Subject: Arm on a floor track for our machine-tending cells

Hello,

We build cells in which one robot serves a row of machines. At present we put a fixed arm at each machine, and most of them stand idle. We want one six-axis arm that rides on a 4 m floor track, about 60 sets a year.

The arm must carry 10 kg, gripper included, at 2 m reach from its base axis to the wrist centre. The load's centre lies up to 120 mm in front of the tool flange and 80 mm off its axis. The arm works on both sides of the track. We need at least 2.7 m of working travel and 0.8 m/s along it. The track may take a strip of floor 500 mm wide, not counting the arm's swing or our own plugs and cables. We can anchor it. Our site hoists lift 500 kg.

Our grippers fit ISO 9409-1-50-4-M6. Our own cabinet has seven 200 V servo drives and 24 V for brakes, and its cables come along the track in an energy chain. The load must not sag when the power goes.

The halls are dry, with ordinary workshop dust, and run two shifts. Nobody will lubricate a track every day. Fixtures tear off any cable that hangs along a forearm, so none may hang there. Sooner or later somebody will crash the machine: a runaway carriage, base, shoulder or elbow joint should then cost us a cheap part, not a casting.

Price matters, but this is a middle-range machine, not the cheapest.

The maker we have in mind is a general machine builder with machining, sheet metal, welding and assembly. It buys in castings, forgings, mouldings, printed parts, gears, heat treatment, coating and the usual drive components.

Regards,
Cell engineering

The designer's answer:

**What the brief asks of each axis**

The load's centre lies 220 mm ahead of the wrist centre and 80 mm off the axis, a lever of 234 mm. For the whole machine I estimate 620 kg: arm 200, carriage 42, track 378. The moving mass is 252 kg with the load.

1. **One beam on the floor.** An overhead gantry needs columns between the machines. Two separate floor rails must be aligned on every site. One hollow beam, 4,000 x 300 x 150 mm with 8 mm walls, is finished in our shop and lifts as one 378 kg piece. Levelled by 3 mm, an 8 mm wall would keep only 5 mm of thread for the rails' M8 screws, so 25 mm strips are welded on and ground. Two size 30 rails stand 240 mm apart, with four guide blocks. The stretched arm tips the carriage with about 1.1 kN m: 1,100 / 0.24 / 2 = 2.3 kN a block, plus up to 0.9 kN of weight. Each block is rated 38.7 kN.

2. **Rack, not screw.** At 0.8 m/s a 40 mm ball screw with 40 mm lead turns at 1,200 rpm. Over a 3.6 m span, fixed at one end and supported at the other, it whirls near 520 rpm. A rack has no such limit. The module 2 pinion has 30 teeth, so its pitch diameter is 60 mm. The 750 W motor gives 2.39 x 20 x 0.95 / 0.03 = 1,510 N, about 6 m/s² before friction and the rotor's inertia. Peak force is 3,000 N: 3,000 / (22 x 2 x 0.36) = 190 MPa at the tooth root, which suits the pinion's case-hardened steel. The pressure on the flanks of the softer C45 rack is still to be worked out. The drive plate slides 2 mm each way to set the backlash. A pump feeds a toothed felt wheel that oils the rack.

3. **Ends of travel.** The buffers allow 3,400 mm. A switch meets a flag 190 mm before each, which leaves 3,020 mm to work in. The motor's brake holds 3.2 x 20 / 0.03 = 2,130 N and stops 252 kg from 0.94 m/s in 52 mm once closed, before the rotor's inertia is counted. If all that fails, ½ x 252 x 0.94² = 111 J reaches a buffer. I allow 150 J, and each buffer takes 250 J. That holds with the motor off: one that still pushes with its peak force adds about 3,000 N x 0.05 m = 150 J, and may spoil the buffer. Together that is 300 J, more than its 250 J, so before release a larger buffer must be fitted, or stop block and striker shown to bear the rest.

4. **A hollow base joint.** With ±170° of turn, outside cables would wrap round the base. The motor therefore stands 112 mm beside axis 1 and drives a hollow cycloidal reducer through gears of 24 and 88 teeth. The cables rise through its lined 52 mm bore.

5. **A one-sided shoulder.** A fork would have to span motor, turret disc and reducer: 269 + 50 + 65 = 384 mm. Instead the upper arm hangs on one side, on the reducer's own main bearing, rated 3,430 N m. Twelve M10 screws hold it by friction: 12 x 38 kN x 0.15 x 0.056 m = 3,830 N m, above the drive's 3,000 N m peak.

6. **Iron to the elbow, aluminium beyond.** One kilogram at the wrist costs axis 2 about 9.81 x 1.84 = 18 N m. Turret and upper arm are ductile iron, because their stop dogs stand out and take the blows of axes 1 and 2. Elbow housing, axis 4 case, wrist housing and tilting body are A356. The forearm is a 90 x 3 mm steel tube with welded flanges.

7. **Wrist motors in the wrist.** Motors at the elbow would balance better, but need concentric shafts through the forearm. Two 200 W motors behind the fork weigh 2.5 kg and cost axis 2 about 2.5 x 9.81 x 1.63 = 40 N m. Belts in the cheeks drive axis 5 and, through a mitre pair, axis 6.

**Torque needed and given**

| Axis | Needed, N m | Rated, N m | Speed, °/s |
|---|---|---|---|
| 1 | acceleration only | 980 | 200 |
| 2 | about 930, estimate | 1,100 | 185 |
| 3 | load 98 x 1.30 = 128; about 310 with the links, estimate | 410 | 180 |
| 4 | load 98 x 0.234 = 23 | 76 | 360 |
| 5 | load 23 | 34 | 356 |
| 6 | load 98 x 0.08 = 8 | 16 | 600 |

Ratings are motor torque x ratio x efficiency, or the reducer's limit if lower. For axis 2: 9.55 x 145 x 0.8 = 1,108. At full stretch little of the rated torque is left for acceleration, so the controller sets its ramps by pose and load.

**What gives way in a crash**

Axes 1 to 3 end on screwed-in steel pins with polyurethane bushes. The bush takes a slow overrun. In a fast one the 24 mm pin bends at its root, at about 1.7 kN m, and is changed. Axis 2's pin has a 30 mm spigot that keeps the shear off its thread.

**Cables through turning joints**

- Three cables end at a panel on the base. Inside the arm, loose PTFE cores and thin pairs run straight along axes 1, 3 and 4, so they twist there but do not bend.
- Axis 1 twists them 170° over about 0.25 m, or 680° a metre. The stiffest of them bears 716.
- One hose loop, clamped at both ends, crosses axis 2 beside the shoulder. From there the harness runs inside upper arm, elbow and forearm.

**How the pieces are made at 60 a year**

- Housings: sand castings. A pattern pays at this volume and permanent dies do not. They need draft, cored rooms, and 3 mm of stock on machined faces.
- Beam: strips welded on oversize, straightened and stress relieved, then all rail and rack seats ground in one setting.
- Fast gears: finish-hobbed in tempered 42CrMo4 and nitrided, so no flank needs grinding.
- Forearm: flanges welded to the tube first, then ground in one setting.
- Covers, brackets, trays: mostly laser-cut sheet, bent where needed. The elbow and wrist side covers are cast.
- Bought: servos, reducers, rails, planetary gearbox, bearings, seals, belts, mitre gears, buffers, oil pump, connectors.

**Order of assembly**

1. Screw rails and racks to the ground beam. Set the rack joints with a gauge rack, then pin them.
2. Fit striker and oiler to the carriage plate, screw it to the blocks, add the drive and set the backlash.
3. Build turret, axis 1 reducer and base on the bench, and bolt them to the plate.
4. Add both large motors, the axis 2 reducer and the upper arm.
5. Build elbow, axis 4 and wrist aside, and join them.
6. Lay the harness with axes 1, 3 and 4 at mid-range, grease, close the covers, and zero the axes with a pin or blade.

For service, the felt wheel and pump are reached at the plate's end, and the encoder battery behind a hatch in the base. The track has threads for four eye bolts, the arm for three.

**Check against the brief**

- 10 kg: static torque met on paper on every axis. The axis 2 and 3 figures are estimates, to be tested.
- Reach: met, 170 + 770 + √(135² + 1,065²) = 2,013 mm.
- Both sides: met. A 20° sector straight behind the base is reached by moving the carriage.
- 4 m track: met. At the buffers the plate still ends 20 mm inside the beam.
- Travel and speed: met, 3,020 mm and 0.94 m/s.
- Floor strip: met, 420 mm from plate edge to the stops' screw heads, 449 mm over the base's sockets.
- Hoist: met by estimate, 420 kg for track with carriage and 200 kg for the arm.
- Anchoring: needed. The stretched arm tips the track with 1,100 N m, and the weight on feet 200 mm apart resists with only 630 x 9.81 x 0.1 = 618 N m. The beam has threads for ten levelling feet; the feet and their floor anchors are the site's, and must be sized before the arm runs.
- Tool flange, 200 V drives and energy chain: met. The carriage plate has two threads for the chain's tow arm.
- No sag: every motor has a spring-applied brake. Axis 2 asks 930 / 145 = 6.4 N m of its brake, to be tested; the specifications of the arm's six motors do not state a holding torque yet, and must.
- No daily lubrication: the rack is oiled by pump, the guide blocks are greased by hand at nipples; both intervals are to be tested.
- Forearm cables: the arm's own are all inside. It has no line for the gripper, though, so a gripper's hose or cable would have to run outside: missed for powered grippers. Before release, an air hose and loose 24 V signal cores must join the harness inside the arm and leave it at the wrist, in a short loop to the gripper. An air inlet at the base, wider cable clamps and a way out of the wrist are still to be worked out; fit and twist, and how much turn the loop leaves axis 6, must be tested.
- Dust and two shifts: rails and rack are open, with only the blocks' wipers. Wear is to be tested.
- Crash: missed in some folded poses, and where the arm meets the floor before a pin. Elsewhere pins and buffers take the blow and are replaceable, except that a carriage still under power overloads its buffer; to be tested. Axis 2 must be zeroed again afterwards. Axes 4 to 6 have no stops. Only the controller keeps the wrist off turret and base in some folded poses, and with axis 4 rolled it can touch the turret just inside axis 3's range. A runaway shoulder or elbow would there strike casting on casting, so before release replaceable crush pads must be fitted where the wrist can meet turret or base, and tested. Where the wrist touches first, and how thick a pad the blow needs, are still to be worked out; the pads may cost some of the fold. Stretched out, the tool flange is 1,843 + 100 = 1,943 mm from axis 2, which stands 735 mm up: a runaway shoulder drives it into the floor about 22° below level, before the pin stops it at 30°. The pads do not help there; a cheap part that takes this blow must still be worked out, fitted and tested before release. The model does not yet have these pads or that part, nor the gripper's air hose and signal cores.
- Cable twist on axis 1 has a margin of only 5 %, to be tested. So has axis 3 with 8 %: 116.5° over 0.177 m is about 660° a metre.
- Price: not costed. Castings, reducers and servos must be priced for 60 sets a year before release.

design.py (build123d, millimetres) builds the pieces and their assembly, and ends with product, the parts list, where each made piece names the folder of its shop programs. Its other words: bodies: what moves as one, the first standing still; joins: how the copies of a body hold; joints: a tree, each at 0 in the pose drawn; stops: copies that meet at the end of a range; couples: gears, screws, belts and cables; order: each copy with the way it comes from, and how far; show: about six seconds of the product at work; stands: false if it is held, hung or bolted down; mounted: what a wall, door or bench holds; yearly: how many are made in a year; spec: the ratings, loads, sizes and flows of such a product; drives: what moves each axis; tools: tool points with their payload; harnesses: wires and cables with their ends, holds and runs, cut to length. Part 1 of 5:

FILE: design.py
"""Six-axis arm, 10 kg at 2 m reach, on a 4 m rack and pinion track."""
import functools
import math
from typing import NamedTuple

from build123d import *


# ---------------------------------------------------------------- how sizes are stated
PITCH = {3: 0.5, 4: 0.7, 5: 0.8, 6: 1, 8: 1.25, 10: 1.5, 12: 1.75, 16: 2, 24: 3}  # ISO 261 coarse
TAP_DRILL = {3: 2.5, 4: 3.3, 5: 4.2, 6: 5, 8: 6.8, 10: 8.5, 12: 10.2, 16: 14, 24: 21}
CLEARANCE = {3: 3.4, 4: 4.5, 5: 5.5, 6: 6.6, 8: 9, 10: 11, 12: 13.5, 16: 17.5}  # ISO 273 medium
COUNTERBORE = {3: 6.5, 4: 8, 5: 10, 6: 11, 8: 14, 10: 18, 12: 20, 16: 28}
CAP_HEAD = {3: (5.5, 2.5), 4: (7, 3), 5: (8.5, 4), 6: (10, 5), 8: (13, 6), 10: (16, 8), 12: (18, 10), 16: (24, 14)}  # ISO 4762: head, key
KEY = {10: (3, 1.2, 1.4), 14: (5, 2, 2.3), 19: (6, 2.5, 2.8), 22: (6, 2.5, 2.8)}  # DIN 6885 by shaft: width, height over the shaft, depth in the hub
WAYS = {"+X": (1, 0, 0), "-X": (-1, 0, 0), "+Y": (0, 1, 0), "-Y": (0, -1, 0), "+Z": (0, 0, 1), "-Z": (0, 0, -1)}
LEAD_IN, STOCK, RIM_STOCK, DRAFT = 0.5, 3, 2, 1.5  # chamfer at bores and spigots; machining stock on housings and on covers; draft
O_RING_CORD, O_RING_SEAT = 2, (5.6, 1.55)  # the seat at a bore's mouth: so much wider, so deep
PILOT_PLAY, BEARING_PRESS, LINER_PRESS = 0.1, 0.02, 0.03  # on the diameter: the pilots of the reducers' carriers, which centre no gear; N7 seats; liners in their carriers
MILLED_PLAY = 0.06  # H8, for the two pilots in aluminium that are too wide for the boring head
ZERO_PIN, ZERO_NOTCH = 6, (3, 2, 8)  # an axis is at zero when the fitter's pin passes both its holes, or a blade lies in both its notches (width, depth, length)
SMALL_DOWEL, SHEAR_DOWEL = (6, 16), (10, 24)  # diameter, length
DOWEL_SLOT_PLAY, DOWEL_SLIDE = 0.02, 0.5  # a dowel that only clocks stands in a slot: its play across, and its room each way along
MIDDLE = (0, 0)


class Holes(NamedTuple):
    """Like holes in the face that looks along way at level. Spots are (y, z), (x, z) or (x, y)."""
    way: str
    level: float
    spots: list
    d: float
    depth: float
    kind: str = "drilled"  # or tapped, reamed
    through: bool = False
    sink: tuple = (0, 0)  # counterbore or spot face: diameter, depth


class Bore(NamedTuple):
    """A stepped bore: (diameter, depth) from the mouth inward; cored: what the blank leaves open."""
    way: str
    level: float
    spot: tuple
    steps: list
    cored: float = 0


class Seat(NamedTuple):
    """A machined face: what stands up to stock above level inside the outline is cut away."""
    way: str
    level: float
    outline: list
    stock: float = STOCK + 2


def tapped(way, level, spots, size, depth, through=False):
    return Holes(way, level, spots, size, depth, "tapped", through)


def clear(way, level, spots, size, depth, sunk=0):
    return Holes(way, level, spots, CLEARANCE[size], depth, through=True, sink=(COUNTERBORE[size], sunk) if sunk else (0, 0))


def reamed(way, level, spots, d, depth, through=False):
    return Holes(way, level, spots, d, depth, "reamed", through)


def polar(radius, angle, about=MIDDLE):
    return about[0] + radius * math.cos(math.radians(angle)), about[1] + radius * math.sin(math.radians(angle))


def ring(pcd, count, start=0, about=MIDDLE):
    return [polar(pcd / 2, start + 360 * k / count, about) for k in range(count)]


def grid(us, vs):
    return [(u, v) for u in us for v in vs]


def both(half, middle=0):
    return middle - half, middle + half


# An outline is a chain of circles (u, v, radius), taken anticlockwise and joined by tangents; a negative radius is hollow.
def oblong(us, vs, r=0):
    return [(us[0] + r, vs[0] + r, r), (us[1] - r, vs[0] + r, r), (us[1] - r, vs[1] - r, r), (us[0] + r, vs[1] - r, r)]


def disc(r, about=MIDDLE):
    return [(*about, r)]


def grown(outline, by):
    return [(u, v, r + by) for u, v, r in outline]


def rim_notch(way, level, radius, angle):
    """A zero notch in the rim of a round face."""
    width, depth, length = ZERO_NOTCH
    return Seat(way, level + (length if way[0] == "-" else -length), [(*polar(r, angle), width / 2) for r in (radius - depth + width / 2, radius + width)], length)


def dowel_slot(way, level, spot, d, depth):
    """A blind slot for a dowel, long in the face's first axis, on which its fellow lies."""
    return Seat(way, level + (depth if way[0] == "-" else -depth), [(u, spot[1], (d + DOWEL_SLOT_PLAY) / 2) for u in both(DOWEL_SLIDE, spot[0])], depth)


def corners(*points):
    """The outline through corner points (u, v) or (u, v, fillet radius)."""
    chain = []
    for before, here, after in zip(points[-1:] + points[:-1], points, points[1:] + points[:1]):
        r, corner = here[2] if len(here) > 2 else 0, Vector(here[:2])
        a, b = (Vector(before[:2]) - corner).normalized(), (Vector(after[:2]) - corner).normalized()
        centre = corner + (a + b) * (r / abs(a.cross(b).Z)) if r else corner
        chain.append((centre.X, centre.Y, math.copysign(r, b.cross(a).Z)))
    return chain


def tangents(outline):
    """The straight stretch from each circle to the next: start, end, heading."""
    runs = []
    for (u0, v0, r0), (u1, v1, r1) in zip(outline, outline[1:] + outline[:1]):
        heading = math.degrees(math.atan2(v1 - v0, u1 - u0) + math.asin((r0 - r1) / math.hypot(u1 - u0, v1 - v0)))
        runs.append((polar(r0, heading - 90, (u0, v0)), polar(r1, heading - 90, (u1, v1)), heading))
    return runs


def point(way, level, spot=MIDDLE):
    return {"X": (level, *spot), "Y": (spot[0], level, spot[1]), "Z": (*spot, level)}[way[-1]]


def on(way, level, spot=MIDDLE, toward=0):
    """The place on a face, with z along way and x toward that angle in the face."""
    return Plane(point(way, level, spot), point(way, 0, polar(1, toward)), WAYS[way]).location


# ---------------------------------------------------------------- axes
AXIS1_X, PLATE_TOP = 203, 235  # where the carriage stands
SHOULDER_OUT, SHOULDER_UP, UPPER_ARM_L, ELBOW_UP, FOREARM_L, HAND_L = 170, 500, 770, 135, 1065, 100
STROKE = 3400
AXIS2 = (-SHOULDER_OUT, SHOULDER_UP)
FOOT = Location((AXIS1_X, 0, PLATE_TOP))
SHOULDER = FOOT * Pos(0, *AXIS2)
ELBOW = SHOULDER * Pos(0, 0, UPPER_ARM_L)
FOREARM = ELBOW * Pos(0, 0, ELBOW_UP)
WRIST = FOREARM * Pos(0, -FOREARM_L, 0)


# ---------------------------------------------------------------- bought drive units
class Servo(NamedTuple):
    frame: float
    flange: float
    pilot: tuple  # diameter, length
    pcd: float
    screw: int
    shaft: tuple
    length: float
    cap: tuple  # the encoder's cap


class Cycloid(NamedTuple):
    """z runs from the carrier's face toward the motor."""
    carrier: tuple  # diameter, length
    carrier_bolts: tuple  # circle, count, thread
    spigot: float
    case: tuple  # from, to
    flange_d: float
    flange: tuple
    case_bolts: tuple
    bore: float
    hub: tuple  # the input's outside and inside diameter, and where it starts
    port: tuple  # the grease way through the carrier: radius, angle


class StrainWave(NamedTuple):
    """z runs from the flange's seat toward the output."""
    flange: tuple  # diameter, thickness
    case_bolts: tuple
    body: float
    depth: float
    output: tuple  # diameter, height
    output_bolts: tuple
    shaft: tuple  # diameter, length behind the body
    bore: float = 0
    collar: tuple = ()  # the shaft's thicker root: diameter, length behind the body


class Liner(NamedTuple):
    """The tube that keeps a hollow reducer's grease from the cables; it steps down from its seat to the land that the seal runs on."""
    land: float
    bore: float
    length: float
    seat: tuple  # diameter, length
    lead_in: float  # on the radius
    flange: float = 0


class Stop(NamedTuple):
    """A stop pin; z runs from its seat toward its tip."""
    bush: tuple  # diameter, length
    reach: float
    spigot: float = 0  # the length of the fitted shank between collar and stud


class Gear(NamedTuple):
    module: float
    teeth: int
    width: float


LARGE_SERVO = Servo(130, 14, (110, 5), 145, 8, (22, 55), 229, (74, 40))
ELBOW_SERVO = Servo(80, 8, (70, 3), 90, 6, (19, 35), 130, (70, 22))
TRACK_SERVO = Servo(80, 8, (70, 3), 90, 6, (19, 35), 108, (72, 22))
ROLL_SERVO = Servo(60, 7, (50, 3), 70, 5, (14, 30), 104, (54, 18))
WRIST_SERVO = Servo(60, 7, (50, 3), 70, 5, (14, 30), 94, (54, 14))
AXIS1_UNIT = Cycloid((190, 73), (150, 9, 12), 215, (8, 67), 250, (18, 45), (233, 14, 10), 62, (80, 64, 40), (88, 180))
AXIS2_UNIT = Cycloid((160, 92), (112, 12, 10), 186, (10, 94), 221, (42, 69), (204, 16, 8), 0, (40, 22, 8), (36, 255))
AXIS3_UNIT = Cycloid((130, 77), (96, 8, 10), 146, (8, 73), 180, (13, 35), (164, 12, 8), 37, (45, 38, 40), (48, 67.5))
AXIS4_UNIT = StrainWave((147, 11), (132, 12, 5), 115, 32.5, (97, 25), (72, 12, 5), (54, 7), 36)
AXIS5_UNIT = StrainWave((92, 8), (84, 12, 3), 74, 18, (62, 21), (42, 8, 4), (14, 19))
AXIS6_UNIT = StrainWave((84, 7), (74, 12, 3), 64, 28.5, (54, 20), (42, 8, 4), (10, 27.5), collar=(14, 11.5))
UNIT_PLAY, OUTPUT_PROUD = 0.4, 4  # between the parts of a unit; the output stands out of its case
HUB_TURN, HEAD_TURN, GREASE_WAY = 15, 22.5, 5  # how the carriers of axes 2 and 3 are turned on the arm; bore of the grease ways
AXIS4_INPUT_BOLTS = (45, 6, 4)
AXIS1_BEARING, AXIS3_BEARING, HAND_BEARING, SHAFT_BEARING, PINION_BEARING = (80, 100, 10), (45, 58, 7), (50, 65, 7), (15, 28, 7), (35, 62, 14)  # 6816, 6809, 6810, 6902, 6007
AXIS1_SEAL, AXIS3_SEAL, AXIS4_SEAL, AXIS6_SEAL, SEAL_RAMP = (60, 80, 8), (35, 47, 7), (30, 40, 7), (20, 30, 7), 20  # DIN 3760, and the angle of its lead-in
AXIS3_MOTOR_O_RING, AXIS4_MOTOR_O_RING = 62, 44
AXIS1_LINER = Liner(AXIS1_SEAL[0], 52, 137, (AXIS1_UNIT.bore + LINER_PRESS, 20), 2, 69)
AXIS3_LINER = Liner(AXIS3_SEAL[0], 30, 129, (AXIS3_UNIT.bore + LINER_PRESS, 16), 1.5, 44)
AXIS4_LINER = Liner(AXIS4_SEAL[0], 25, 134, (32, 9), 1.5)
LINER_FLANGE_T, LINER_LAND, LINER_STEP = 3, 22, 0.7
PINION, FELT_WHEEL = Gear(2, 30, 22), Gear(2, 18, 10)
# The fast gears are never quenched: finish-hobbed to DIN 3962 grade 7 in tempered steel and nitrided, in place of case-hardened and ground teeth
AXIS1_PINION, AXIS1_WHEEL = Gear(2, 24, 22), Gear(2, 88, 18)
AXIS3_PINION, AXIS3_WHEEL = Gear(1.5, 25, 16), Gear(1.5, 59, 14)
AXIS4_PINION, AXIS4_WHEEL = Gear(1.5, 24, 14), Gear(1.5, 48, 12)
BEVEL, BEVEL_BACK, BEVEL_HUB, BEVEL_BORE = Gear(1.5, 20, 6), 28, 22, 10  # mitre gears; the hub's end from the cone's tip
PRESSURE_ANGLE, BACKLASH = 20, 0.05
BELT_PITCH, BELT_W, BELT_BACK, BELT_LAND, BELT_TOOTH, PULLEY_TEETH = 5, 9, 1.2, 0.57, 1.9, 24  # HTD 5M
PULLEY_HUB, PULLEY_FLANGE, PULLEY_FACE, PULLEY_X = (28, 7), (44, 1), 10.5, 75.5


def centres(a, b):
    return a.module * (a.teeth + b.teeth) / 2


def motor_spots(servo, about=MIDDLE, turn=0):
    return ring(servo.pcd, 4, 45 + turn, about)


def shaft_shoulder(servo):
    """How far from the motor's flange a pinion's hub bears."""
    return servo.pilot[1] + 1


def pilot(d, depth):
    """The recess for a reducer's carrier."""
    return [(d + PILOT_PLAY, depth)]


def sealed(d, depth, play=0):
    """The bore for a bought unit's spigot, H7 unless play is given, with the O-ring's seat at its mouth."""
    return [(d + O_RING_SEAT[0], O_RING_SEAT[1]), (d + play, depth)]


def face_sealed(servo, o_ring):
    """The H7 bore for a motor's short spigot, which centres on all its length and presses the O-ring with its end."""
    d, length = servo.pilot
    return [(d, length + 0.2), (o_ring + 2 * O_RING_CORD, length + O_RING_SEAT[1])]


def relief(seat, length, *shoulders):
    """The grinding wheel's run-out along each shoulder of a seat."""
    width, depth = SEAT_RELIEF
    return [Seat("+Z", seat.level - depth, oblong(both(length / 2 + 1), sorted((y, y - math.copysign(width, y)))), depth) for y in shoulders]


# ---------------------------------------------------------------- track
BEAM_L, BEAM_W, BEAM_H, BEAM_WALL, BEAM_R = 4000, 300, 150, 8, 16  # EN 10219 hollow section
RAIL_Y, RAIL_W, RAIL_H, RAIL_WAIST, RAIL_PITCH, RAIL_SINK = 120, 28, 26, 20.5, 80, 12  # size 30 profile rail
BLOCK_L, BLOCK_STEEL, BLOCK_W, BLOCK_H, BLOCK_GAP, BLOCK_BOLTS, BLOCK_THREAD = 97.4, 70, 60, 45, 6, 40, 10
STRIP_L = BEAM_L / 2  # two lengths a side, to go on the router's table
STRIP_SIDES, STRIP_H, STRIP_SEAT = (-48, 22), 25, 20  # from the rail's middle
STRIP_SHOULDERS, SEAT_RELIEF = (-RAIL_W / 2, RAIL_W / 2 + 1), (3, 0.5)  # the rail lies against the inner shoulder
STRIP_TOP = Seat("+Z", STRIP_H, oblong(both(STRIP_L / 2), STRIP_SIDES), STOCK)
STRIP_GROOVE = Seat("+Z", STRIP_SEAT, oblong(both(STRIP_L / 2 + 1), STRIP_SHOULDERS), STRIP_H - STRIP_SEAT)
STRIP_RELIEFS = relief(STRIP_GROOVE, STRIP_L, *STRIP_SHOULDERS)
STRIP_THREADS = tapped("+Z", STRIP_SEAT, [(RAIL_PITCH * k, 0) for k in range(-12, 13)], 8, STRIP_SEAT, True)
STRIP_EYE = tapped("+Z", STRIP_H, [(0, -32)], 12, STRIP_H, True)  # the track is lifted by four eye bolts
RAIL_HOLES = clear("+Z", RAIL_H, [(RAIL_PITCH * (k + 0.5), 0) for k in range(-25, 25)], 8, RAIL_H, RAIL_SINK)
RAIL_Z = BEAM_H + STRIP_SEAT
RACK_Y, RACK_SIZE, RACK_TEETH, RACK_GAP, RACK_HOLE_Y = 22, 24, 159, 0.4, 14  # pitch line; section; teeth in a length; gap at a joint
RACK_PITCH = math.pi * PINION.module
RACK_L = RACK_TEETH * RACK_PITCH
RACK_XS = [RACK_L * (k - 1.5) for k in range(4)]
RACK_HOLES = clear("+Z", RACK_SIZE, [(RACK_L * (k - 3.5) / 8, RACK_HOLE_Y) for k in range(8)], 6, RACK_SIZE, 7)
RACK_DOWEL, SPRING_PIN_WALL = (6, 30), 1.2  # once a gauge rack has set the pitch across the joint, the strip is drilled through the rack's holes for two spring pins
RACK_DOWELS = Holes("+Z", RACK_SIZE, grid(both(RACK_L * 3 / 8), [RACK_HOLE_Y]), RACK_DOWEL[0], RACK_SIZE, through=True)
RACK_STRIP_SIDES, RACK_STRIP_H, RACK_SEAT = (3, 28), 15, 10  # from the pitch line; each strip carries two racks, their backs against its shoulder
RACK_STRIP_TOP = Seat("+Z", RACK_STRIP_H, oblong(both(RACK_L), RACK_STRIP_SIDES), STOCK)
RACK_STRIP_STEP = Seat("+Z", RACK_SEAT, oblong(both(RACK_L + 1), (-PINION.module, RACK_SIZE - PINION.module)), RACK_STRIP_H - RACK_SEAT)
RACK_STRIP_RELIEFS = relief(RACK_STRIP_STEP, 2 * RACK_L, RACK_SIZE - PINION.module)
RACK_STRIP_THREADS = tapped("+Z", RACK_SEAT, [(x + u, v) for x in both(RACK_L / 2) for u, v in RACK_HOLES.spots], 6, RACK_SEAT, True)
RACK_STRIP_DOWELS = Holes("+Z", RACK_SEAT, [(x + u, v) for x in both(RACK_L / 2) for u, v in RACK_DOWELS.spots], RACK_DOWEL[0], RACK_DOWEL[1] - RACK_SIZE + 1)
RACK_Z = BEAM_H + RACK_SEAT
TRAY_L, TRAY_W, TRAY_H, TRAY_T, TRAY_Y, TRAY_END = BEAM_L / 4, 88, 7, 1, -22, 8  # the side lips stop TRAY_END short of the outer end
BUFFER_D, BUFFER_L, BUFFER_STUD = 70, 70, (12, 20)  # takes 250 J; the loaded carriage brings 150 J at top speed; behind the beam
STOP_L, STOP_W, STOP_H = 80, 80, 70
BUFFER_AT = ((BEAM_W + STOP_W) / 2, BEAM_R + STOP_H / 2)
STRIKER_X, STRIKER_Y, STRIKER_T, STRIKER_TOP = 100, 165, 80, RAIL_Z + BLOCK_H
STRIKER_SIDES, STRIKER_WAIST = (153, 180), 162  # the waist clears the flags
CARRIAGE_X = AXIS1_X + STRIKER_X
STOP_X = (STROKE + STRIKER_T) / 2 + BUFFER_L
STOP_HOLES = clear("+Y", STOP_W / 2, grid(both(26, STOP_L / 2), both(22)), 10, STOP_W)
STOP_DOWELS = reamed("-Y", -STOP_W / 2, grid(both(18, STOP_L / 2), [0]), SHEAR_DOWEL[0], SHEAR_DOWEL[1] - BEAM_WALL)
STOP_THREAD = tapped("-X", 0, [MIDDLE], BUFFER_STUD[0], BUFFER_STUD[1] + 2)
SWITCH_BODY, SWITCH_BOLTS, SWITCH_GAP, SWITCH_LEAD = (26, 12, 40), both(8.5), 2, 190  # it meets a flag so far before the buffer; the brake needs 110
SWITCH_SLIDE = 2  # each way in its slots, to set the gap on a feeler gauge
FLAG, FLAG_Z = (SWITCH_LEAD + BUFFER_L, 20, 8), 120  # its face is milled on the beam, measured from the rail's shoulder; a ramp leads up to each end
FLAG_XS = both(STROKE / 2 - SWITCH_LEAD + FLAG[0] / 2, (STRIKER_T + SWITCH_BODY[1]) / 2)


def at_both_stops(holes):
    return [(side * (STOP_X + u), BUFFER_AT[1] + v) for side in (1, -1) for u, v in holes.spots]


BEAM_THREADS = tapped("+Y", BEAM_W / 2, at_both_stops(STOP_HOLES), 10, BEAM_WALL, True)
BEAM_DOWELS = reamed("+Y", BEAM_W / 2, at_both_stops(STOP_DOWELS), SHEAR_DOWEL[0], BEAM_WALL, True)
BEAM_ZERO = reamed("+Y", BEAM_W / 2, [(CARRIAGE_X, FLAG_Z)], ZERO_PIN, BEAM_WALL, True)
BEAM_FEET = grid(range(-1600, 1601, 800), both(100))  # for the site's anchored levelling feet
BEAM_ANCHORS = tapped("-Z", 0, [(x + u, y + v) for x, y in BEAM_FEET for u, v in grid(both(40), both(20))], 8, BEAM_WALL, True)
BEAM_EARTH = tapped("+Y", BEAM_W / 2, [(BEAM_L / 2 - 60, BEAM_H / 2)], 8, BEAM_WALL, True)  # for the site's earth conductor

# ---------------------------------------------------------------- carriage; x from axis 1, z from the plate's top
PLATE_ENDS, PLATE_W, PLATE_T, PLATE_R, BLOCK_XS = (-180, 380), 360, 20, 10, (-90, 306)
PLATE_OUTLINE = oblong(PLATE_ENDS, both(PLATE_W / 2), PLATE_R)
DRIVE = (309, RACK_Y - PINION.module * PINION.teeth / 2)
FELT = (-160, RACK_Y - FELT_WHEEL.module * FELT_WHEEL.teeth / 2)
FOOT_BOLTS, FOOT_DOWELS, DOWEL_D = grid(both(145), both(145)), grid(both(160), [95]), 8
DRIVE_PLATE, DRIVE_SLOTS, DRIVE_SLIDE = (116, 84, 10), grid(both(50), both(28)), 2
GEARBOX_FRAME, GEARBOX_BODY, GEARBOX_HEAD, GEARBOX_NOSE, GEARBOX_SHAFT, GEARBOX_PCD = 85, (78, 50), 25, (60, 46), (22, 70), 76
PINION_Z, PINION_HUB, PINION_RECESS = RACK_Z + 1 - PLATE_TOP, (40, 38), (32, 13)
END_WASHER, SMALL_END_WASHER = (30, 4, 8), (24, 3, 5)  # diameter, thickness, screw: they draw each pinion against the shoulder of its shaft
DRAW_BLOCK, DRAW_X, DRAW_GAP = (40, 12, 10), DRIVE[0] - 17, 3  # its screw draws the pinion into mesh
DRAW_Y = DRIVE[1] + DRIVE_PLATE[1] / 2 + DRAW_GAP + DRAW_BLOCK[1] / 2
DRAW_HOLES = clear("+Z", DRAW_BLOCK[2], grid(both(13), [0]), 5, DRAW_BLOCK[2])
DRAW_EYE = clear("+Y", DRAW_BLOCK[1] / 2, [(0, DRAW_BLOCK[2] / 2)], 5, DRAW_BLOCK[1])
DRIVE_PLATE_BORE = Bore("-Z", 0, MIDDLE, [(GEARBOX_NOSE[0], DRIVE_PLATE[2] + 1)], GEARBOX_NOSE[0] - 2)
DRIVE_PLATE_HOLES = clear("-Z", 0, ring(GEARBOX_PCD, 4, 45), 6, DRIVE_PLATE[2], 6.5)
DRIVE_PLATE_THREAD = tapped("+Y", DRIVE_PLATE[1] / 2, [(DRAW_X - DRIVE[0], DRAW_BLOCK[2] / 2)], 5, 12)
PUMP_AT, PUMP_BODY, PUMP_EARS = (-88, -44), (140, 50, 48), grid([0], both(31))  # under the plate, filled from its end
METER_AT, METER_BODY, METER_EARS = (-5, FELT[1]), (40, 24, 30), grid([0], both(18))
OILER_SPAN, OILER_W, OILER_H, OIL_Z, EAR_T = (-38, 12), 25, 35, 15, 4  # at the plate's end, where the felt is changed; OIL_Z: the oil line below the plate
OILER_HOLES = clear("+Z", OILER_H, grid([-18], both(6.5)), 5, OILER_H, 7)
OILER_THREAD = tapped("+Z", OILER_H, [MIDDLE], 8, OILER_H - OIL_Z)
OILER_PORT = tapped("-X", OILER_SPAN[0], [(0, OIL_Z)], 6, 8)
OILER_WAY = Holes("-X", OILER_SPAN[0], OILER_PORT.spots, 3, -OILER_SPAN[0])
AXLE_HEAD, AXLE_JOURNAL, AXLE_THREAD, AXLE_FLATS = (20, 4), (11.8, 10.5), (8, 12), 17
AXLE_WAY = Holes("-Z", -AXLE_THREAD[1], [MIDDLE], 3, AXLE_THREAD[1] + 7)
AXLE_OUTLET = Holes("+X", AXLE_JOURNAL[0] / 2, [(0, 5)], 2, AXLE_JOURNAL[0], through=True)
STRIKER_THREADS = tapped("+Z", STRIKER_TOP, grid(both(28), [STRIKER_Y]), 12, 25)
STRIKER_DOWEL = reamed("+Z", STRIKER_TOP, [(0, STRIKER_Y)], SHEAR_DOWEL[0], SHEAR_DOWEL[1] / 2)
STRIKER_ZERO = reamed("-Y", STRIKER_WAIST, [(0, FLAG_Z)], ZERO_PIN, 47, True)
SWITCH_AT = (BEAM_W / 2 + FLAG[2] + SWITCH_GAP + SWITCH_BODY[2] / 2, FLAG_Z)
SWITCH_THREADS = tapped("+X", STRIKER_T / 2, [(SWITCH_AT[0], FLAG_Z + v) for v in SWITCH_BOLTS], 3, 10)
TRACK_CLIP_THREADS, CABLE_HOLE_SPOTS = tapped("-Z", -PLATE_T, [(150, 76), (216, RAIL_Y), (100, 33)], 6, 11), [(70, 56), (243, 56)]  # the first clip hangs midway between rack and rail strip
BLOCK_HOLES = clear("+Z", 0, [(x + u, y + v) for x, y in grid(BLOCK_XS, both(RAIL_Y)) for u, v in grid(both(BLOCK_BOLTS / 2), both(BLOCK_BOLTS / 2))], 8, PLATE_T, 9)
STRIKER_HOLES = clear("+Z", 0, [(STRIKER_X + u, v) for u, v in STRIKER_THREADS.spots], 12, PLATE_T, 12.5)
PLATE_STRIKER_DOWEL = reamed("-Z", -PLATE_T, [(STRIKER_X, STRIKER_Y)], SHEAR_DOWEL[0], SHEAR_DOWEL[1] / 2)
TOW_THREADS = tapped("+Y", PLATE_W / 2, grid(both(25, -140), [-PLATE_T / 2]), 8, 16)  # for the tow arm and strain relief of the cell's energy chain
PLATE_EARTH = tapped("-Z", -PLATE_T, [(200, 88)], 5, 10)
FOOT_THREADS = tapped("+Z", 0, FOOT_BOLTS, 16, PLATE_T, True)
PLATE_DOWELS = Holes("+Z", 0, FOOT_DOWELS, DOWEL_D, 12, "reamed")
DRIVE_THREADS = tapped("+Z", 0, [(DRIVE[0] + u, DRIVE[1] + v) for u, v in DRIVE_SLOTS], 6, PLATE_T, True)
DRAW_THREADS = tapped("+Z", 0, [(DRAW_X + u, DRAW_Y) for u, _ in DRAW_HOLES.spots], 5, 12)
PLATE_HOLDS = Holes("+Z", 0, grid((-120, 20, 165), both(80)), CLEARANCE[6], PLATE_T, through=True)  # they hold it on the mill
PLATE_BORES = [Bore("+Z", 0, DRIVE, [(72, PLATE_T + 0.5)]), *(Bore("+Z", 0, spot, [(30, PLATE_T + 0.5)]) for spot in CABLE_HOLE_SPOTS)]
PUMP_THREADS, METER_THREADS, OILER_THREADS = (tapped("-Z", -PLATE_T, [(at[0] + u, at[1] + v) for u, v in spots], 5, 12) for at, spots in ((PUMP_AT, PUMP_EARS), (METER_AT, METER_EARS), (FELT, [(-u, v) for u, v in OILER_HOLES.spots])))

# ---------------------------------------------------------------- base
FOOT_W, FOOT_T, FOOT_R, PAD_W, PAD_H = 350, 18, 12, 52, 30
DRUM_RS, DRUM_FLARE, DRUM_WALL, BASE_H, DECK_UNDER = (159, 144), (173, 25), 10, 160, 134  # radius at the foot and at the top
BOX_W, BOX_BACK, BOX_TOP, BOX_WALL, BOX_ROOM_HALF = 204, 235, 157, 14, 84
POST_PLAN, POST_CAP = oblong((-176, -105), (-88, -44), 8), (36, 36, 20)  # the pillar and the block that guide the zero pin of axis 1
POST_STEP, POST_STEP_H = oblong((-158, -105), (-122, -80), 7), 42  # between the pillar and the foot's pad
POST_CAP_AT, AXIS1_ZERO_UP, AXIS1_STOP_AT = (-156, -66), 13, (0, 180)
# The stop pins of axes 1 to 3: the bush takes a slow overrun. In a fast one the pin bends at its root, at 1.7 kN m and by some 30 degrees, and is changed.
# That takes 60 kN on axis 1 and 82 kN on axis 2, whose pin has a fitted spigot to keep the shear off its stud; studs and castings bear 1.4 times that or more
STOP_STUD, STOP_THREAD_L, STOP_RELIEF, STOP_COLLAR, STOP_FLATS = (24, 28), 33, (19.6, 5), (44, 8), 41
STOP_PIN_D, STOP_ROOT_R, STOP_SOCKET, STOP_SOCKET_PLAY = 24, 3, 30, 0.05
LONG_STOP, SHORT_STOP = Stop((38, 30), 60), Stop((44, 45), 58, 24)
EYE_THREAD, EYE_PAD = (10, 18), 28  # the arm is lifted by three eye bolts, DIN 580 M10: two in the base, one in the turret
AXIS1_Z = BASE_H - 5
BOX_OPENING = oblong(both(78), (36, 134), 8)
HATCH_X, HATCH_SPAN, HATCH_T = 97, ((150, 220), (36, 128)), 2
HATCH_OUTLINE, HATCH_OPENING = oblong(*HATCH_SPAN, 9), oblong((163, 207), (48, 116), 6)
BASE_SOLE = Seat("-Z", 0, oblong(both(FOOT_W / 2 + 2), both(FOOT_W / 2 + 2)))
BASE_TOP = Seat("+Z", BASE_H, oblong((-180, 150), (-150, 207)))
BASE_BACK = Seat("+Y", BOX_BACK, oblong(both(BOX_W / 2 + 2), (FOOT_T - 2, BASE_H)), 8)
HATCH_SEAT = Seat("+X", HATCH_X, grown(HATCH_OUTLINE, 1), 6)
BASE_PILOT = Bore("+Z", BASE_H, MIDDLE, [*pilot(AXIS1_UNIT.carrier[0], BASE_H - AXIS1_Z), (AXIS1_LINER.flange + 1, BASE_H - AXIS1_Z + LINER_FLANGE_T + 0.2)], 56)
FOOT_HOLES = clear("+Z", PAD_H, FOOT_BOLTS, 16, PAD_H, 12)
FOOT_DOWEL_HOLES = Holes("-Z", 0, FOOT_DOWELS, DOWEL_D, FOOT_T, "reamed", True)
FOOT_DOWEL_SLOT = dowel_slot("-Z", 0, FOOT_DOWELS[1], DOWEL_D, 13)
DECK_HOLES = clear("-Z", DECK_UNDER, ring(*AXIS1_UNIT.carrier_bolts[:2]), 12, BASE_H + STOCK - DECK_UNDER, 2)
DECK_HOLDS = tapped("+Z", BASE_H, ring(224, 4, 45), 8, BASE_H - DECK_UNDER, True)  # they hold it on the mill, and are plugged; the deck drains outward under the skirt
DECK_GREASE = tapped("-X", -146.5, [(0, 146)], 6, 9)  # the inlet of axis 1, below its reducer
DECK_GREASE_WAY = Holes("-X", DECK_GREASE.level, DECK_GREASE.spots, GREASE_WAY, -DECK_GREASE.level - AXIS1_UNIT.port[0] - 1)
DECK_GREASE_PORT = Holes("+Z", AXIS1_Z, [polar(*AXIS1_UNIT.port)], GREASE_WAY + 1, 13)
BASE_EYES = tapped("+Z", BASE_H, grid(both(68), [AXIS1_STOP_AT[1]]), *EYE_THREAD)
BASE_EARTH = tapped("-X", -BOX_W / 2, grid([185], (66, 98)), 5, BOX_W / 2 - BOX_ROOM_HALF, True)  # reached through the battery hatch
MAIN_CLAMP, ARM_CLAMP, SMALL_CLAMP, WRIST_CLAMP = ((76, 36, 64, bore) for bore in (19, 14, 13, 9))  # length, width, screw pitch, bore
GLAND, CLAMP_T = (60, 36, 48, 20), 10
MAIN_CLIP, MIDDLE_CLIP, WRIST_CLIP, SMALL_CLIP, CLIP_BAND, CLIP_W, CLIP_TAB = (19, 20), (13, 16), (9, 16), (4, 11), 2.8, 15, 2  # bundle, from its middle to the screw
WEB_YS, WEB_ZS, MAIN_CLAMP_AT, TRACK_CLAMP_AT = (100, 110), (20, 76), (-39, 60), (39, 60)  # a web across the drum, behind the panel: both harnesses drop into its notches
WEB_THREADS = tapped("+Y", WEB_YS[1], [spot for about in (MAIN_CLAMP_AT, TRACK_CLAMP_AT) for spot in ring(MAIN_CLAMP[2], 2, 0, about)], 4, WEB_YS[1] - WEB_YS[0], True)
HANGER_T, HANGER_TOP, HANGER_CLIP_Z = 3, 86, 52  # the harness bracket hangs over the web, and holds the main clip on axis 1
HANGER_XS, HANGER_YS = both(MAIN_CLAMP[0] / 2, MAIN_CLAMP_AT[0]), (MAIN_CLIP[0] / 2 + CLIP_BAND, WEB_YS[1] + HANGER_T)
HANGER_ENDS = HANGER_CLIP_Z - 10, MAIN_CLAMP_AT[1] - MAIN_CLAMP[1] / 2  # of its front and its rear leg
CLIP_POST, SHORT_POST, CLAMP_POST, BOARD_POST = (10, 6, 80), (10, 6, 20), (7, 4, 30), (5.5, 3, 10)  # hexagon, thread, length
PANEL_T, PANEL_OUTLINE = 5, oblong(both(93), (24, 150), 8)
PANEL_THREADS = tapped("+Y", BOX_BACK, grid(both(86), (34, 87, 140)), 5, 10)
HATCH_THREADS = tapped("+X", HATCH_X, grid((157, 213), (43, 121)), 4, 8)
POWER_SOCKET_AT, TRACK_SOCKET_AT, SIGNAL_SOCKET_AT, EARTH_AT = (-22, 58), (60, 58), (58, 112), (44, 84)
POWER_SOCKET, POWER_CUTOUT, POWER_SOCKET_BOLTS = (93, 43, 29), (82, 35), grid(both(51.5), both(16))  # rectangular connector, size 16 B
TRACK_SOCKET, SIGNAL_SOCKET, ROUND_SOCKET_FLANGE, ROUND_SOCKET_BOLTS = (17, 16), (23, 20), 28, grid(both(11), both(11))  # M17, M23: barrel, cut-out
BOARD_AT, BOARD, BOARD_HOLES = (-22, 107), (104, 46, 1.6), grid(both(47), both(18))
EARTH_LUG_T, EARTH_WASHER = 1, (5.3, 10, 0.6)  # the metal is left bare under each lug
BATTERY, BATTERY_BOLTS = (32, 62, 17), grid([0], both(18))

# ---------------------------------------------------------------- turret
SKIRT_R, SKIRT_SPAN, SKIRT_BORE = 144, (163, 230), 258
DOME_RS, DOME_STEP, DOME_TOP, TOWER = (112, 104), 250, 281, (62, 296)  # TOWER: radius, top
WALL_FACES, WALL_WEB, WALL_RIM = (-12, 32), 3, 15
DISC_R, DISC_FACES = 118, (-15, 35)
WALL_OUTLINE = [(-128, 222, 4), (122, 222, 4), (68, 372, 40), (*AXIS2, DISC_R - 3)]
WALL_POCKET = [(-100, 300, 10), (86, 300, 10), (68, 372, 40 - WALL_RIM), (-32, 487, 14), (*AXIS2, -DISC_R - 4), (-138, 362, 10)]
WALL_WINDOW = oblong(both(42), (TOWER[1] + 1, 422), 20)
GUSSET_Y, GUSSET_T, GUSSET_REACH, GUSSET_TOP = 84, 14, 98, 390
AXIS1_MOTOR, AXIS1_MOTOR_Z = (centres(AXIS1_PINION, AXIS1_WHEEL), 0), 322
MOTOR_BOSS = [(218, 152, 46, 36), (296, 180, 70, 16), (AXIS1_MOTOR_Z + 8, 180, 70, 16)]  # z, nose, half width, corner
NOSE_DOG, NOSE_DOG_W = oblong((-184, -120), (200, 256), 6), 20  # meets the stop of axis 1
DOG_LEDGE, DOG_LEDGE_ZS = [(8, -173), (27, -146, 10), (56, -142, 4), (56, -110)], (201, 229)  # half its plan: it flares the dog's root, and runs out along the skirt
AXIS2_STOP_R, AXIS2_STOP_FACES = 145, ((-7, -1), (222, 1))  # the faces that the arm's stop pin meets: angle, and the side on which the lug lies
STOP_LUG_RS, STOP_LUG_L, STOP_LUG_XS = (122, 158), 50, (-48, 22)
AXIS2_ZERO_AT, ZERO_EAR_R, ZERO_EAR_XS = (130, 60), 12, (-18, 8)  # radius, angle
TURRET_SEAT_Z = AXIS1_Z + AXIS1_UNIT.flange[1]
GEAR_ROOM, AXIS1_WHEEL_Z = (188, 266), 244  # diameter, roof
AXIS1_BEARING_Z, AXIS1_PINION_Z, PINION_BEARING_Z = GEAR_ROOM[1] + 2, AXIS1_WHEEL_Z - 2, 270  # the pinion has a bearing of its own, next to its teeth
AXIS1_PINION_L, AXIS1_PINION_RECESS = (AXIS1_MOTOR_Z - AXIS1_PINION_Z - down for down in (shaft_shoulder(LARGE_SERVO), LARGE_SERVO.shaft[1] + 1))
AXIS1_JOURNAL = both(PINION_BEARING[2] / 2, PINION_BEARING_Z + PINION_BEARING[2] / 2 - AXIS1_PINION_Z)
# The hood closes the liner's mouth and covers the seal; it is pressed in from below, on sealant, and carries the harness's gland
HOOD_SEAT, HOOD_PRESS, HOOD_FLANGE, HOOD_ROOM, HOOD_EYE, HOOD_ZS = (74, 14), 0.06, (79, 2), (64, 9), 30, (287, 310)  # diameters, and heights from its underside
TURRET_RIM = Seat("-Z", SKIRT_SPAN[0], disc(SKIRT_R + 2), 8)
TURRET_SEAT = Seat("-Z", TURRET_SEAT_Z, disc(SKIRT_BORE / 2 - 1))
TURRET_BORE = Bore("-Z", TURRET_SEAT_Z, MIDDLE, sealed(AXIS1_UNIT.spigot, 30), GEAR_ROOM[0])
TURRET_HUB_BORE = Bore("-Z", GEAR_ROOM[1], MIDDLE, [(AXIS1_BEARING[1], 12), (94, 13), *[(d, HOOD_ZS[0] - GEAR_ROOM[1] + up) for d, up in ((AXIS1_SEAL[1], HOOD_FLANGE[1]), HOOD_SEAT)]], 66)
TURRET_THREADS = tapped("-Z", TURRET_SEAT_Z, ring(*AXIS1_UNIT.case_bolts[:2], 180 / AXIS1_UNIT.case_bolts[1]), 10, 20)
TURRET_VENTS = Holes("-Z", TURRET_SEAT_Z, [polar(121, a * 360 / AXIS1_UNIT.case_bolts[1]) for a in (2, 6, 8, 12)], CLEARANCE[6], 34, through=True)  # they also hold it on the mill
SHOULDER_THREADS = Holes("+Z", SKIRT_SPAN[1] + 2, [polar(130, side * a) for side in (-1, 1) for a in (43, 62)], 8, 14, "tapped", sink=(16, 2))  # for the foot of the user's hose guide; closed by screws
AXIS1_MOTOR_SEAT = Seat("+Z", AXIS1_MOTOR_Z, oblong((46.5, 195), both(88), 10), 9)
AXIS1_MOTOR_BORE = Bore("+Z", AXIS1_MOTOR_Z, AXIS1_MOTOR, sealed(LARGE_SERVO.pilot[0], 7), 100)
PINION_BEARING_BORE = Bore("+Z", PINION_BEARING_Z + 20, AXIS1_MOTOR, [(PINION_BEARING[1], 21)], PINION_BEARING[1] - 2 * STOCK)
AXIS1_MOTOR_THREADS = tapped("+Z", AXIS1_MOTOR_Z, motor_spots(LARGE_SERVO, AXIS1_MOTOR), 8, 18)
AXIS1_GREASE = Holes("+Z", DOME_TOP, [(-62, 52)], 6, DOME_TOP - GEAR_ROOM[1], "tapped", True, (14, 3))  # the outlet
AXIS2_SEAT = Seat("-X", DISC_FACES[0], disc(DISC_R + 2, AXIS2))
AXIS2_BORE = Bore("-X", DISC_FACES[0], AXIS2, sealed(AXIS2_UNIT.spigot, 29), 104)
AXIS2_THREADS = tapped("-X", DISC_FACES[0], ring(*AXIS2_UNIT.case_bolts[:2], 0, AXIS2), 8, 20)
AXIS2_MOTOR_SEAT = Seat("+X", DISC_FACES[1], disc(DISC_R + 2, AXIS2))
AXIS2_MOTOR_BORE = Bore("+X", DISC_FACES[1], AXIS2, sealed(LARGE_SERVO.pilot[0], 7), 104)
AXIS2_MOTOR_THREADS = tapped("+X", DISC_FACES[1], motor_spots(LARGE_SERVO, AXIS2), 8, 13)
AXIS2_GREASE = tapped("+X", DISC_FACES[1], [polar(83, 270, AXIS2)], 6, 21, True)  # the inlet
TURRET_EYE = Holes("+Z", SHOULDER_UP + DISC_R, [(21, -SHOULDER_OUT)], EYE_THREAD[0], EYE_THREAD[1] + 1.5, "tapped", sink=(25, 1.5))
BRACKET_T, BRACKET_XS, BRACKET_FLOOR, BRACKET_W, BRACKET_WING, BRACKET_EYE = 4, (-80, -22), HOOD_ZS[1] + 3, 80, (68, 325, 345), 392  # wing: half width, from, to
BRACKET_THREADS = Holes("-X", BRACKET_XS[1] - STOCK, grid(both(58), [sum(BRACKET_WING[1:]) / 2]), 6, 15, "tapped", sink=(25, STOCK))
TURRET_EARTH = Holes("-X", DISC_FACES[0] - STOCK, [(60, 372)], 5, 12, "tapped", sink=BRACKET_THREADS.sink)
TIE_POST_THREADS, TIE_RISE = tapped("+X", WALL_WEB + 4, grid(both(78), [361]), 6, 11), 11  # a hose is tied on top of each post
AXIS1_ZERO = Holes("-X", -131, [(POST_CAP_AT[1], BASE_H + AXIS1_ZERO_UP)], ZERO_PIN, 23, "reamed", True, (10, 6))
AXIS2_ZERO = reamed("-X", ZERO_EAR_XS[0], [polar(*AXIS2_ZERO_AT, AXIS2)], ZERO_PIN, ZERO_EAR_XS[1] - ZERO_EAR_XS[0], True)
AXIS2_X = DISC_FACES[0] - AXIS2_UNIT.flange[1]

# ---------------------------------------------------------------- upper arm; y and z from axis 2
ARM_PARTING, ARM_INNER, ARM_WALL = -135, -110, 7
ARM_ROWS = [(0, -192, 84), (110, -208, 77), (220, -209, 72), (330, -208, 70), (440, -207, 68), (550, -202, 67), (660, -181, 65), (770, -160, 64)]  # z, outer face, half depth
ARM_ROOM_ROWS = [(60, -180, 62), (153, -200, 67), (246, -202, 64), (339, -201, 63), (432, -200, 61), (525, -197, 60), (618, -182, 58), (711, -151, 48)]
ARM_CORNER = 22
HUB_R, HUB_FACES, HUB_FLOOR, HUB_OPENING = 101, (AXIS2_X + 4, -196), -108, 67
AXIS3_X = ARM_INNER
HEAD_R, HEAD_FACES, HEAD_FLOOR, HEAD_OPENING, HEAD_EYE = 85, (AXIS3_X + 4, -162), -126, 59, 25
HEAD = (0, UPPER_ARM_L)
JAW_PAD, JAW_PAD_XS = oblong(both(HUB_R + 0.5), both(20), 3), both(25, ARM_PARTING)  # two low flats on the hub, by which the raw casting is gripped
ARM_DOG_END = HUB_FACES[0]
ARM_DOG = [(ARM_INNER - 4, 50, 29), (-98, 34, 27), (ARM_DOG_END + STOCK, 26, 25)]  # x, half width, half height: it flares toward its root

DOG_PAD, DOG_PAD_X = oblong(both(70), (95, 195), 6), -133  # the wall is thicker under it
AXIS3_ZERO_R, ZERO_BOSS_R, HUB_ZERO_X, HEAD_ZERO_X = 105, 10, -98, -102
HUB_CAP, HEAD_CAP = (166, 5), (150, 15, 3)  # diameter, height, wall
CAP_WALLS, CAP_SLOPE = (15, 12), 35  # the wall under the seat of the hub's and of the head's cap; outside and core both slope down to it
HUB_SEAT, HEAD_SEAT = Seat("+X", HUB_FACES[0], disc(HUB_R)), Seat("+X", HEAD_FACES[0], disc(HEAD_R + 1, HEAD))
DOG_SEAT = Seat("+X", ARM_DOG_END, disc(34, (0, AXIS2_STOP_R)))
HUB_PILOT = Bore("+X", HUB_FACES[0], MIDDLE, pilot(AXIS2_UNIT.carrier[0], 4))
HEAD_PILOT = Bore("+X", HEAD_FACES[0], HEAD, pilot(AXIS3_UNIT.carrier[0], 4), 2 * HEAD_EYE)
DOG_SOCKET = Bore("+X", ARM_DOG_END, (0, AXIS2_STOP_R), [(STOP_SOCKET, SHORT_STOP.spigot + 0.5)])
DOG_SOCKET_FLOOR = ARM_DOG_END - DOG_SOCKET.steps[0][1]
DOG_THREAD = tapped("+X", DOG_SOCKET_FLOOR, [DOG_SOCKET.spot], STOP_STUD[0], DOG_SOCKET_FLOOR - DOG_PAD_X, True)
HUB_ZERO = reamed("+X", HUB_ZERO_X, [polar(*AXIS2_ZERO_AT)], ZERO_PIN, 12)
HEAD_ZERO = reamed("+X", HEAD_ZERO_X, [polar(AXIS3_ZERO_R, 270, HEAD)], ZERO_PIN, 10)
HUB_CAP_SEAT, HEAD_CAP_SEAT = Seat("-X", HUB_FACES[1], disc(HUB_CAP[0] / 2 + 4)), Seat("-X", HEAD_FACES[1], disc(HEAD_R - 1, HEAD))
HUB_HOLES = clear("-X", HUB_FLOOR, ring(*AXIS2_UNIT.carrier_bolts[:2], HUB_TURN), 10, AXIS2_X - HUB_FLOOR, 2)
HEAD_HOLES = clear("-X", HEAD_FLOOR, ring(*AXIS3_UNIT.carrier_bolts[:2], HEAD_TURN, HEAD), 10, AXIS3_X - HEAD_FLOOR, 2)
HUB_DOWEL_PCD, DOWEL_PRESS = 140, 0.015  # m6 in the carrier's H7; with the screws' grip, two dowels hold the reducer's emergency torque
HUB_DOWEL_SLOTS = [dowel_slot("+X", AXIS2_X, spot, SHEAR_DOWEL[0] + DOWEL_PRESS, 13) for spot in ring(HUB_DOWEL_PCD, 2)]  # radial: the pilot centres, the dowels take torque
# Fresh grease enters each cycloidal reducer on one side and drives the old out on the other; these outlets lie under the caps
HUB_GREASE = tapped("-X", HUB_FLOOR, [polar(AXIS2_UNIT.port[0], AXIS2_UNIT.port[1] + HUB_TURN)], 6, AXIS2_X - HUB_FLOOR, True)
HEAD_GREASE = tapped("-X", HEAD_FLOOR, [polar(AXIS3_UNIT.port[0], AXIS3_UNIT.port[1] + HEAD_TURN, HEAD)], 6, AXIS3_X - HEAD_FLOOR, True)
HEAD_CLAMP_THREADS = tapped("-X", HEAD_FLOOR, ring(SMALL_CLAMP[2], 2, 0, HEAD), 4, 8)
ARM_EARTH = tapped("-X", HUB_FLOOR - 3, [(-20, -10)], 5, 9)
ARM_EARTH_SEAT = Seat("-X", ARM_EARTH.level, disc(12, ARM_EARTH.spots[0]), STOCK)
HUB_CAP_THREADS, HEAD_CAP_THREADS = tapped("-X", HUB_FACES[1], ring(148, 6), 5, 9), tapped("-X", HEAD_FACES[1], ring(138, 6, 0, HEAD), 4, 7)

# ---------------------------------------------------------------- elbow; y and z from axis 3
ELBOW_HALF, ELBOW_FRONT, ELBOW_BACK, ELBOW_EAVES, ELBOW_ROOF, ELBOW_WALL, BARREL_R = 75, -150, 22, 236, 258, 8, 93
ELBOW_FLOOR, ELBOW_CHIN = 100, 44
LOBE_ANGLE, LOBE_REACH, LOBE_R, COVER_R, COVER_SPAN, COVER_WALL = 155, 120, 36, 88, (82, 183), 4
COVER_OUTLINE = [(0, 0, COVER_R), (*polar(LOBE_REACH, LOBE_ANGLE), LOBE_R)]
COVER_BAND, COVER_EARS, COVER_EAR_R = (1.5, 9), [polar(96, 10), polar(96, -75), (-116, -10), (-60, 96)], 8
COVER_EAR_OUTLINES = [[(y, z, COVER_EAR_R), (0.86 * y, 0.86 * z, COVER_EAR_R + 4)] for y, z in COVER_EARS]
RIB_YS, RIB_W, RIB_HALF, RIB_TOP, RIB_END = (-106, -38), 18, 60, 269, 6
AXIS3_MOTOR, AXIS3_MOTOR_X, AXIS3_WHEEL_X, AXIS3_ROOM = polar(centres(AXIS3_PINION, AXIS3_WHEEL), LOBE_ANGLE), 20, -16, (124, 0)
AXIS3_BEARING_X, AXIS3_PINION_L = AXIS3_ROOM[1] + 2, AXIS3_MOTOR_X - shaft_shoulder(ELBOW_SERVO) - AXIS3_WHEEL_X + 1
ELBOW_FRONT_OPENING, ELBOW_BACK_OPENING = oblong(both(54), (108, 232), 16), oblong(both(52), (112, 240), 28)
REAR_COVER_BODY, REAR_COVER_DEPTH, REAR_COVER_FLANGE = corners((-59, 104, 14), (59, 104, 14), (59, 253, 42), (-59, 253, 42)), 38, 5


def elbow_section(bottom, inset=0, r=0):
    """Upright sides under an arched roof."""
    half, eaves, roof = ELBOW_HALF - inset, ELBOW_EAVES - inset, ELBOW_ROOF - inset
    return corners((-half, bottom, r), (half, bottom, r), (half, eaves, 10), (30, roof - 1.5, 60), (0, roof, 200), (-30, roof - 1.5, 60), (-half, eaves, 10))


AXIS3_SEAT = Seat("-X", -ELBOW_HALF, disc(BARREL_R + 2))
AXIS3_BORE = Bore("-X", -ELBOW_HALF, MIDDLE, sealed(AXIS3_UNIT.spigot, 43, MILLED_PLAY), AXIS3_ROOM[0])
AXIS3_HUB_BORE = Bore("-X", AXIS3_ROOM[1], MIDDLE, [(AXIS3_BEARING[1], 9), (54, 10), (AXIS3_SEAL[1], 17), (38, 23)], 32)
AXIS3_THREADS = tapped("-X", -ELBOW_HALF, ring(*AXIS3_UNIT.case_bolts[:2], LOBE_ANGLE + 15), 8, 15)
COVER_SEAT = Seat("+X", COVER_SPAN[0], oblong((-150, 108), (-106, 108)))
AXIS3_MOTOR_SEAT = Seat("+X", AXIS3_MOTOR_X, grown(COVER_OUTLINE, -8), 3)
AXIS3_MOTOR_BORE = Bore("+X", AXIS3_MOTOR_X, AXIS3_MOTOR, [*face_sealed(ELBOW_SERVO, AXIS3_MOTOR_O_RING), (44, 21)])
AXIS3_MOTOR_THREADS = tapped("+X", AXIS3_MOTOR_X, motor_spots(ELBOW_SERVO, AXIS3_MOTOR, LOBE_ANGLE), 6, 13.5)
ELBOW_CLAMP_THREADS = tapped("+X", AXIS3_MOTOR_X, ring(SMALL_CLAMP[2], 2, LOBE_ANGLE + 90), 4, 7.5)
COVER_THREADS = tapped("+X", COVER_SPAN[0], COVER_EARS, 4, 9)
AXIS3_RANGE = (-150, 83)  # up, down
AXIS3_STOP_R, AXIS3_STOP_ANGLES = 120, (143, 107)  # with axis 4 at zero, the first pin meets the upper arm before the folded wrist can reach the shoulder
AXIS3_STOP_THREADS = tapped("-X", -85, [polar(AXIS3_STOP_R, angle) for angle in AXIS3_STOP_ANGLES], STOP_STUD[0], STOP_THREAD_L)
AXIS3_STOP_SEATS = [Seat("-X", AXIS3_STOP_THREADS.level, disc(STOP_COLLAR[0] / 2 + 3, spot), STOCK) for spot in AXIS3_STOP_THREADS.spots]
# The first pin's bush meets a land on the upper arm, milled from a cast pad, and clears it by STOP_LAND_GAP at the end of the range
STOP_LAND_GAP, STOP_LAND_L, STOP_LAND_XS, STOP_LAND_R = 0.7, 32, (-150, -126), 11  # R: of the cut's run-out at both ends
FOLDED_PIN_Y, STOP_LAND_Z = polar(AXIS3_STOP_R, AXIS3_STOP_ANGLES[0] + AXIS3_RANGE[1], HEAD)
STOP_LAND_Y = FOLDED_PIN_Y + LONG_STOP.bush[0] / 2 + STOP_LAND_GAP
STOP_PAD = oblong(both(STOCK, STOP_LAND_Y), both(STOP_LAND_L / 2, STOP_LAND_Z), 2)
STOP_LAND_CUT = oblong((STOP_LAND_Y - 2 * STOP_LAND_R - 2, STOP_LAND_Y), both(STOP_LAND_L / 2 + STOP_LAND_R, STOP_LAND_Z), STOP_LAND_R)
STOP_LAND = Seat("+X", STOP_LAND_XS[0] - STOCK, STOP_LAND_CUT, STOP_LAND_XS[1] - STOP_LAND_XS[0] + 4 * STOCK)
AXIS3_ZERO = reamed("-X", -ELBOW_HALF - STOCK, [polar(AXIS3_ZERO_R, 270)], ZERO_PIN, 30)  # in a rib under the barrel
AXIS3_ZERO_WAY = Holes("+X", 4, AXIS3_ZERO.spots, ZERO_PIN + 1, 4 - AXIS3_ZERO.level - AXIS3_ZERO.depth)
ELBOW_FRONT_SEAT = Seat("-Y", ELBOW_FRONT, oblong(both(ELBOW_HALF + 2), (ELBOW_CHIN - 10, ELBOW_ROOF + 2)))
ELBOW_BACK_SEAT = Seat("+Y", ELBOW_BACK, oblong(both(ELBOW_HALF + 10), (BARREL_R + 3, ELBOW_ROOF + 2), 10))
ELBOW_FRONT_THREADS = tapped("-Y", ELBOW_FRONT, [*grid(both(63), (66, 214)), *grid(both(26), [243])], 6, 11.5)
ELBOW_DOWELS = Holes("-Y", ELBOW_FRONT, grid(both(64), [ELBOW_UP]), 6, 8, "reamed")
ELBOW_BACK_THREADS = tapped("+Y", ELBOW_BACK, grid(both(66), (112, 216)), 4, 8.5)
AXIS3_GREASE = Holes("+Y", BARREL_R, [(-13, 0)], 6, BARREL_R - AXIS3_ROOM[0] / 2, "tapped", True, (22, 8))  # the inlet; its counterbore takes a grease gun's coupler of up to 20
RIB_THREADS = tapped("+Z", RIB_TOP, grid([0], RIB_YS), 6, 11)  # for the user's valves or wire feeder

# ---------------------------------------------------------------- axis 4 and forearm; z from the forearm's axis
CASE_PLATE, NECK_RS, NECK_STEP, NECK_END, NECK_ROOM = 15, (82, 78), -216, -252, 104
AXIS4_MOTOR, HUMP_R, AXIS4_WHEEL_Y = (0, centres(AXIS4_PINION, AXIS4_WHEEL)), 35, -169
NECK_LUG, NECK_LUG_END = [(*polar(r, 140), 7) for r in (72, 86)], -202  # the mounting lug on the neck's upper left
AXIS4_PINION_L = ELBOW_FRONT - shaft_shoulder(ROLL_SERVO) - AXIS4_WHEEL_Y + AXIS4_WHEEL.width + 1
CASE_FRONT = ELBOW_FRONT - CASE_PLATE
AXIS4_INPUT_Y = NECK_END + AXIS4_UNIT.depth + AXIS4_UNIT.shaft[1]
AXIS4_WHEEL_HUB, AXIS4_WHEEL_PILOT, AXIS4_WHEEL_RECESS = 62, 3, (54, 15)
AXIS4_WHEEL_HOLES = clear("-Z", AXIS4_WHEEL_RECESS[1], ring(*AXIS4_INPUT_BOLTS[:2]), 4, AXIS4_WHEEL_Y - AXIS4_INPUT_Y - AXIS4_WHEEL_RECESS[1])
CASE_BACK_SEAT = Seat("+Y", ELBOW_FRONT, oblong(both(NECK_RS[0] + 2), (-90, 126)))
NECK_SEAT = Seat("-Y", NECK_END, disc(NECK_RS[1] + 1))
NECK_BORE = Bore("-Y", NECK_END, MIDDLE, sealed(AXIS4_UNIT.body, 34, MILLED_PLAY), NECK_ROOM)
NECK_SEAL_BORE = Bore("-Y", CASE_FRONT - 1, MIDDLE, [(AXIS4_SEAL[1], 8), (33, 17)])
NECK_THREADS = tapped("-Y", NECK_END, ring(*AXIS4_UNIT.case_bolts[:2], 15), 5, 11)
AXIS4_MOTOR_BORE = Bore("+Y", ELBOW_FRONT, AXIS4_MOTOR, [*face_sealed(ROLL_SERVO, AXIS4_MOTOR_O_RING), (42, 51)], 36)
AXIS4_MOTOR_THREADS = tapped("+Y", ELBOW_FRONT, motor_spots(ROLL_SERVO, AXIS4_MOTOR), 5, 10.5)
CASE_CLAMP_THREADS = tapped("+Y", ELBOW_FRONT, ring(SMALL_CLAMP[2], 2), 4, 7.5)
CASE_HOLES = clear("-Y", CASE_FRONT, [(x, z - ELBOW_UP) for x, z in ELBOW_FRONT_THREADS.spots], 6, CASE_PLATE, 4.5)
CASE_DOWEL_SPOTS = [(x, z - ELBOW_UP) for x, z in ELBOW_DOWELS.spots]
CASE_DOWEL = reamed("+Y", ELBOW_FRONT, CASE_DOWEL_SPOTS[:1], SMALL_DOWEL[0], 9)
CASE_DOWEL_SLOT = dowel_slot("+Y", ELBOW_FRONT, CASE_DOWEL_SPOTS[1], CASE_DOWEL.d, CASE_DOWEL.depth)
AXIS4_GREASE, AXIS4_DRAIN = tapped("-X", -81.5, [(-178, 0)], 6, 30, True), tapped("-Z", -81, [(0, -208)], 6, 29, True)
AXIS4_VENT = Holes("+Z", AXIS4_MOTOR[1] + HUMP_R, [(0, -190)], 8, HUMP_R - AXIS4_MOTOR_BORE.steps[-1][0] / 2, "tapped", True, (22, 2.5))  # opened while it is greased
POINTER, POINTER_X, POINTER_Y = (64, 25, 25), -74, -257  # axis 4 is at zero when a 6 mm pin passes through its tongue into the adapter
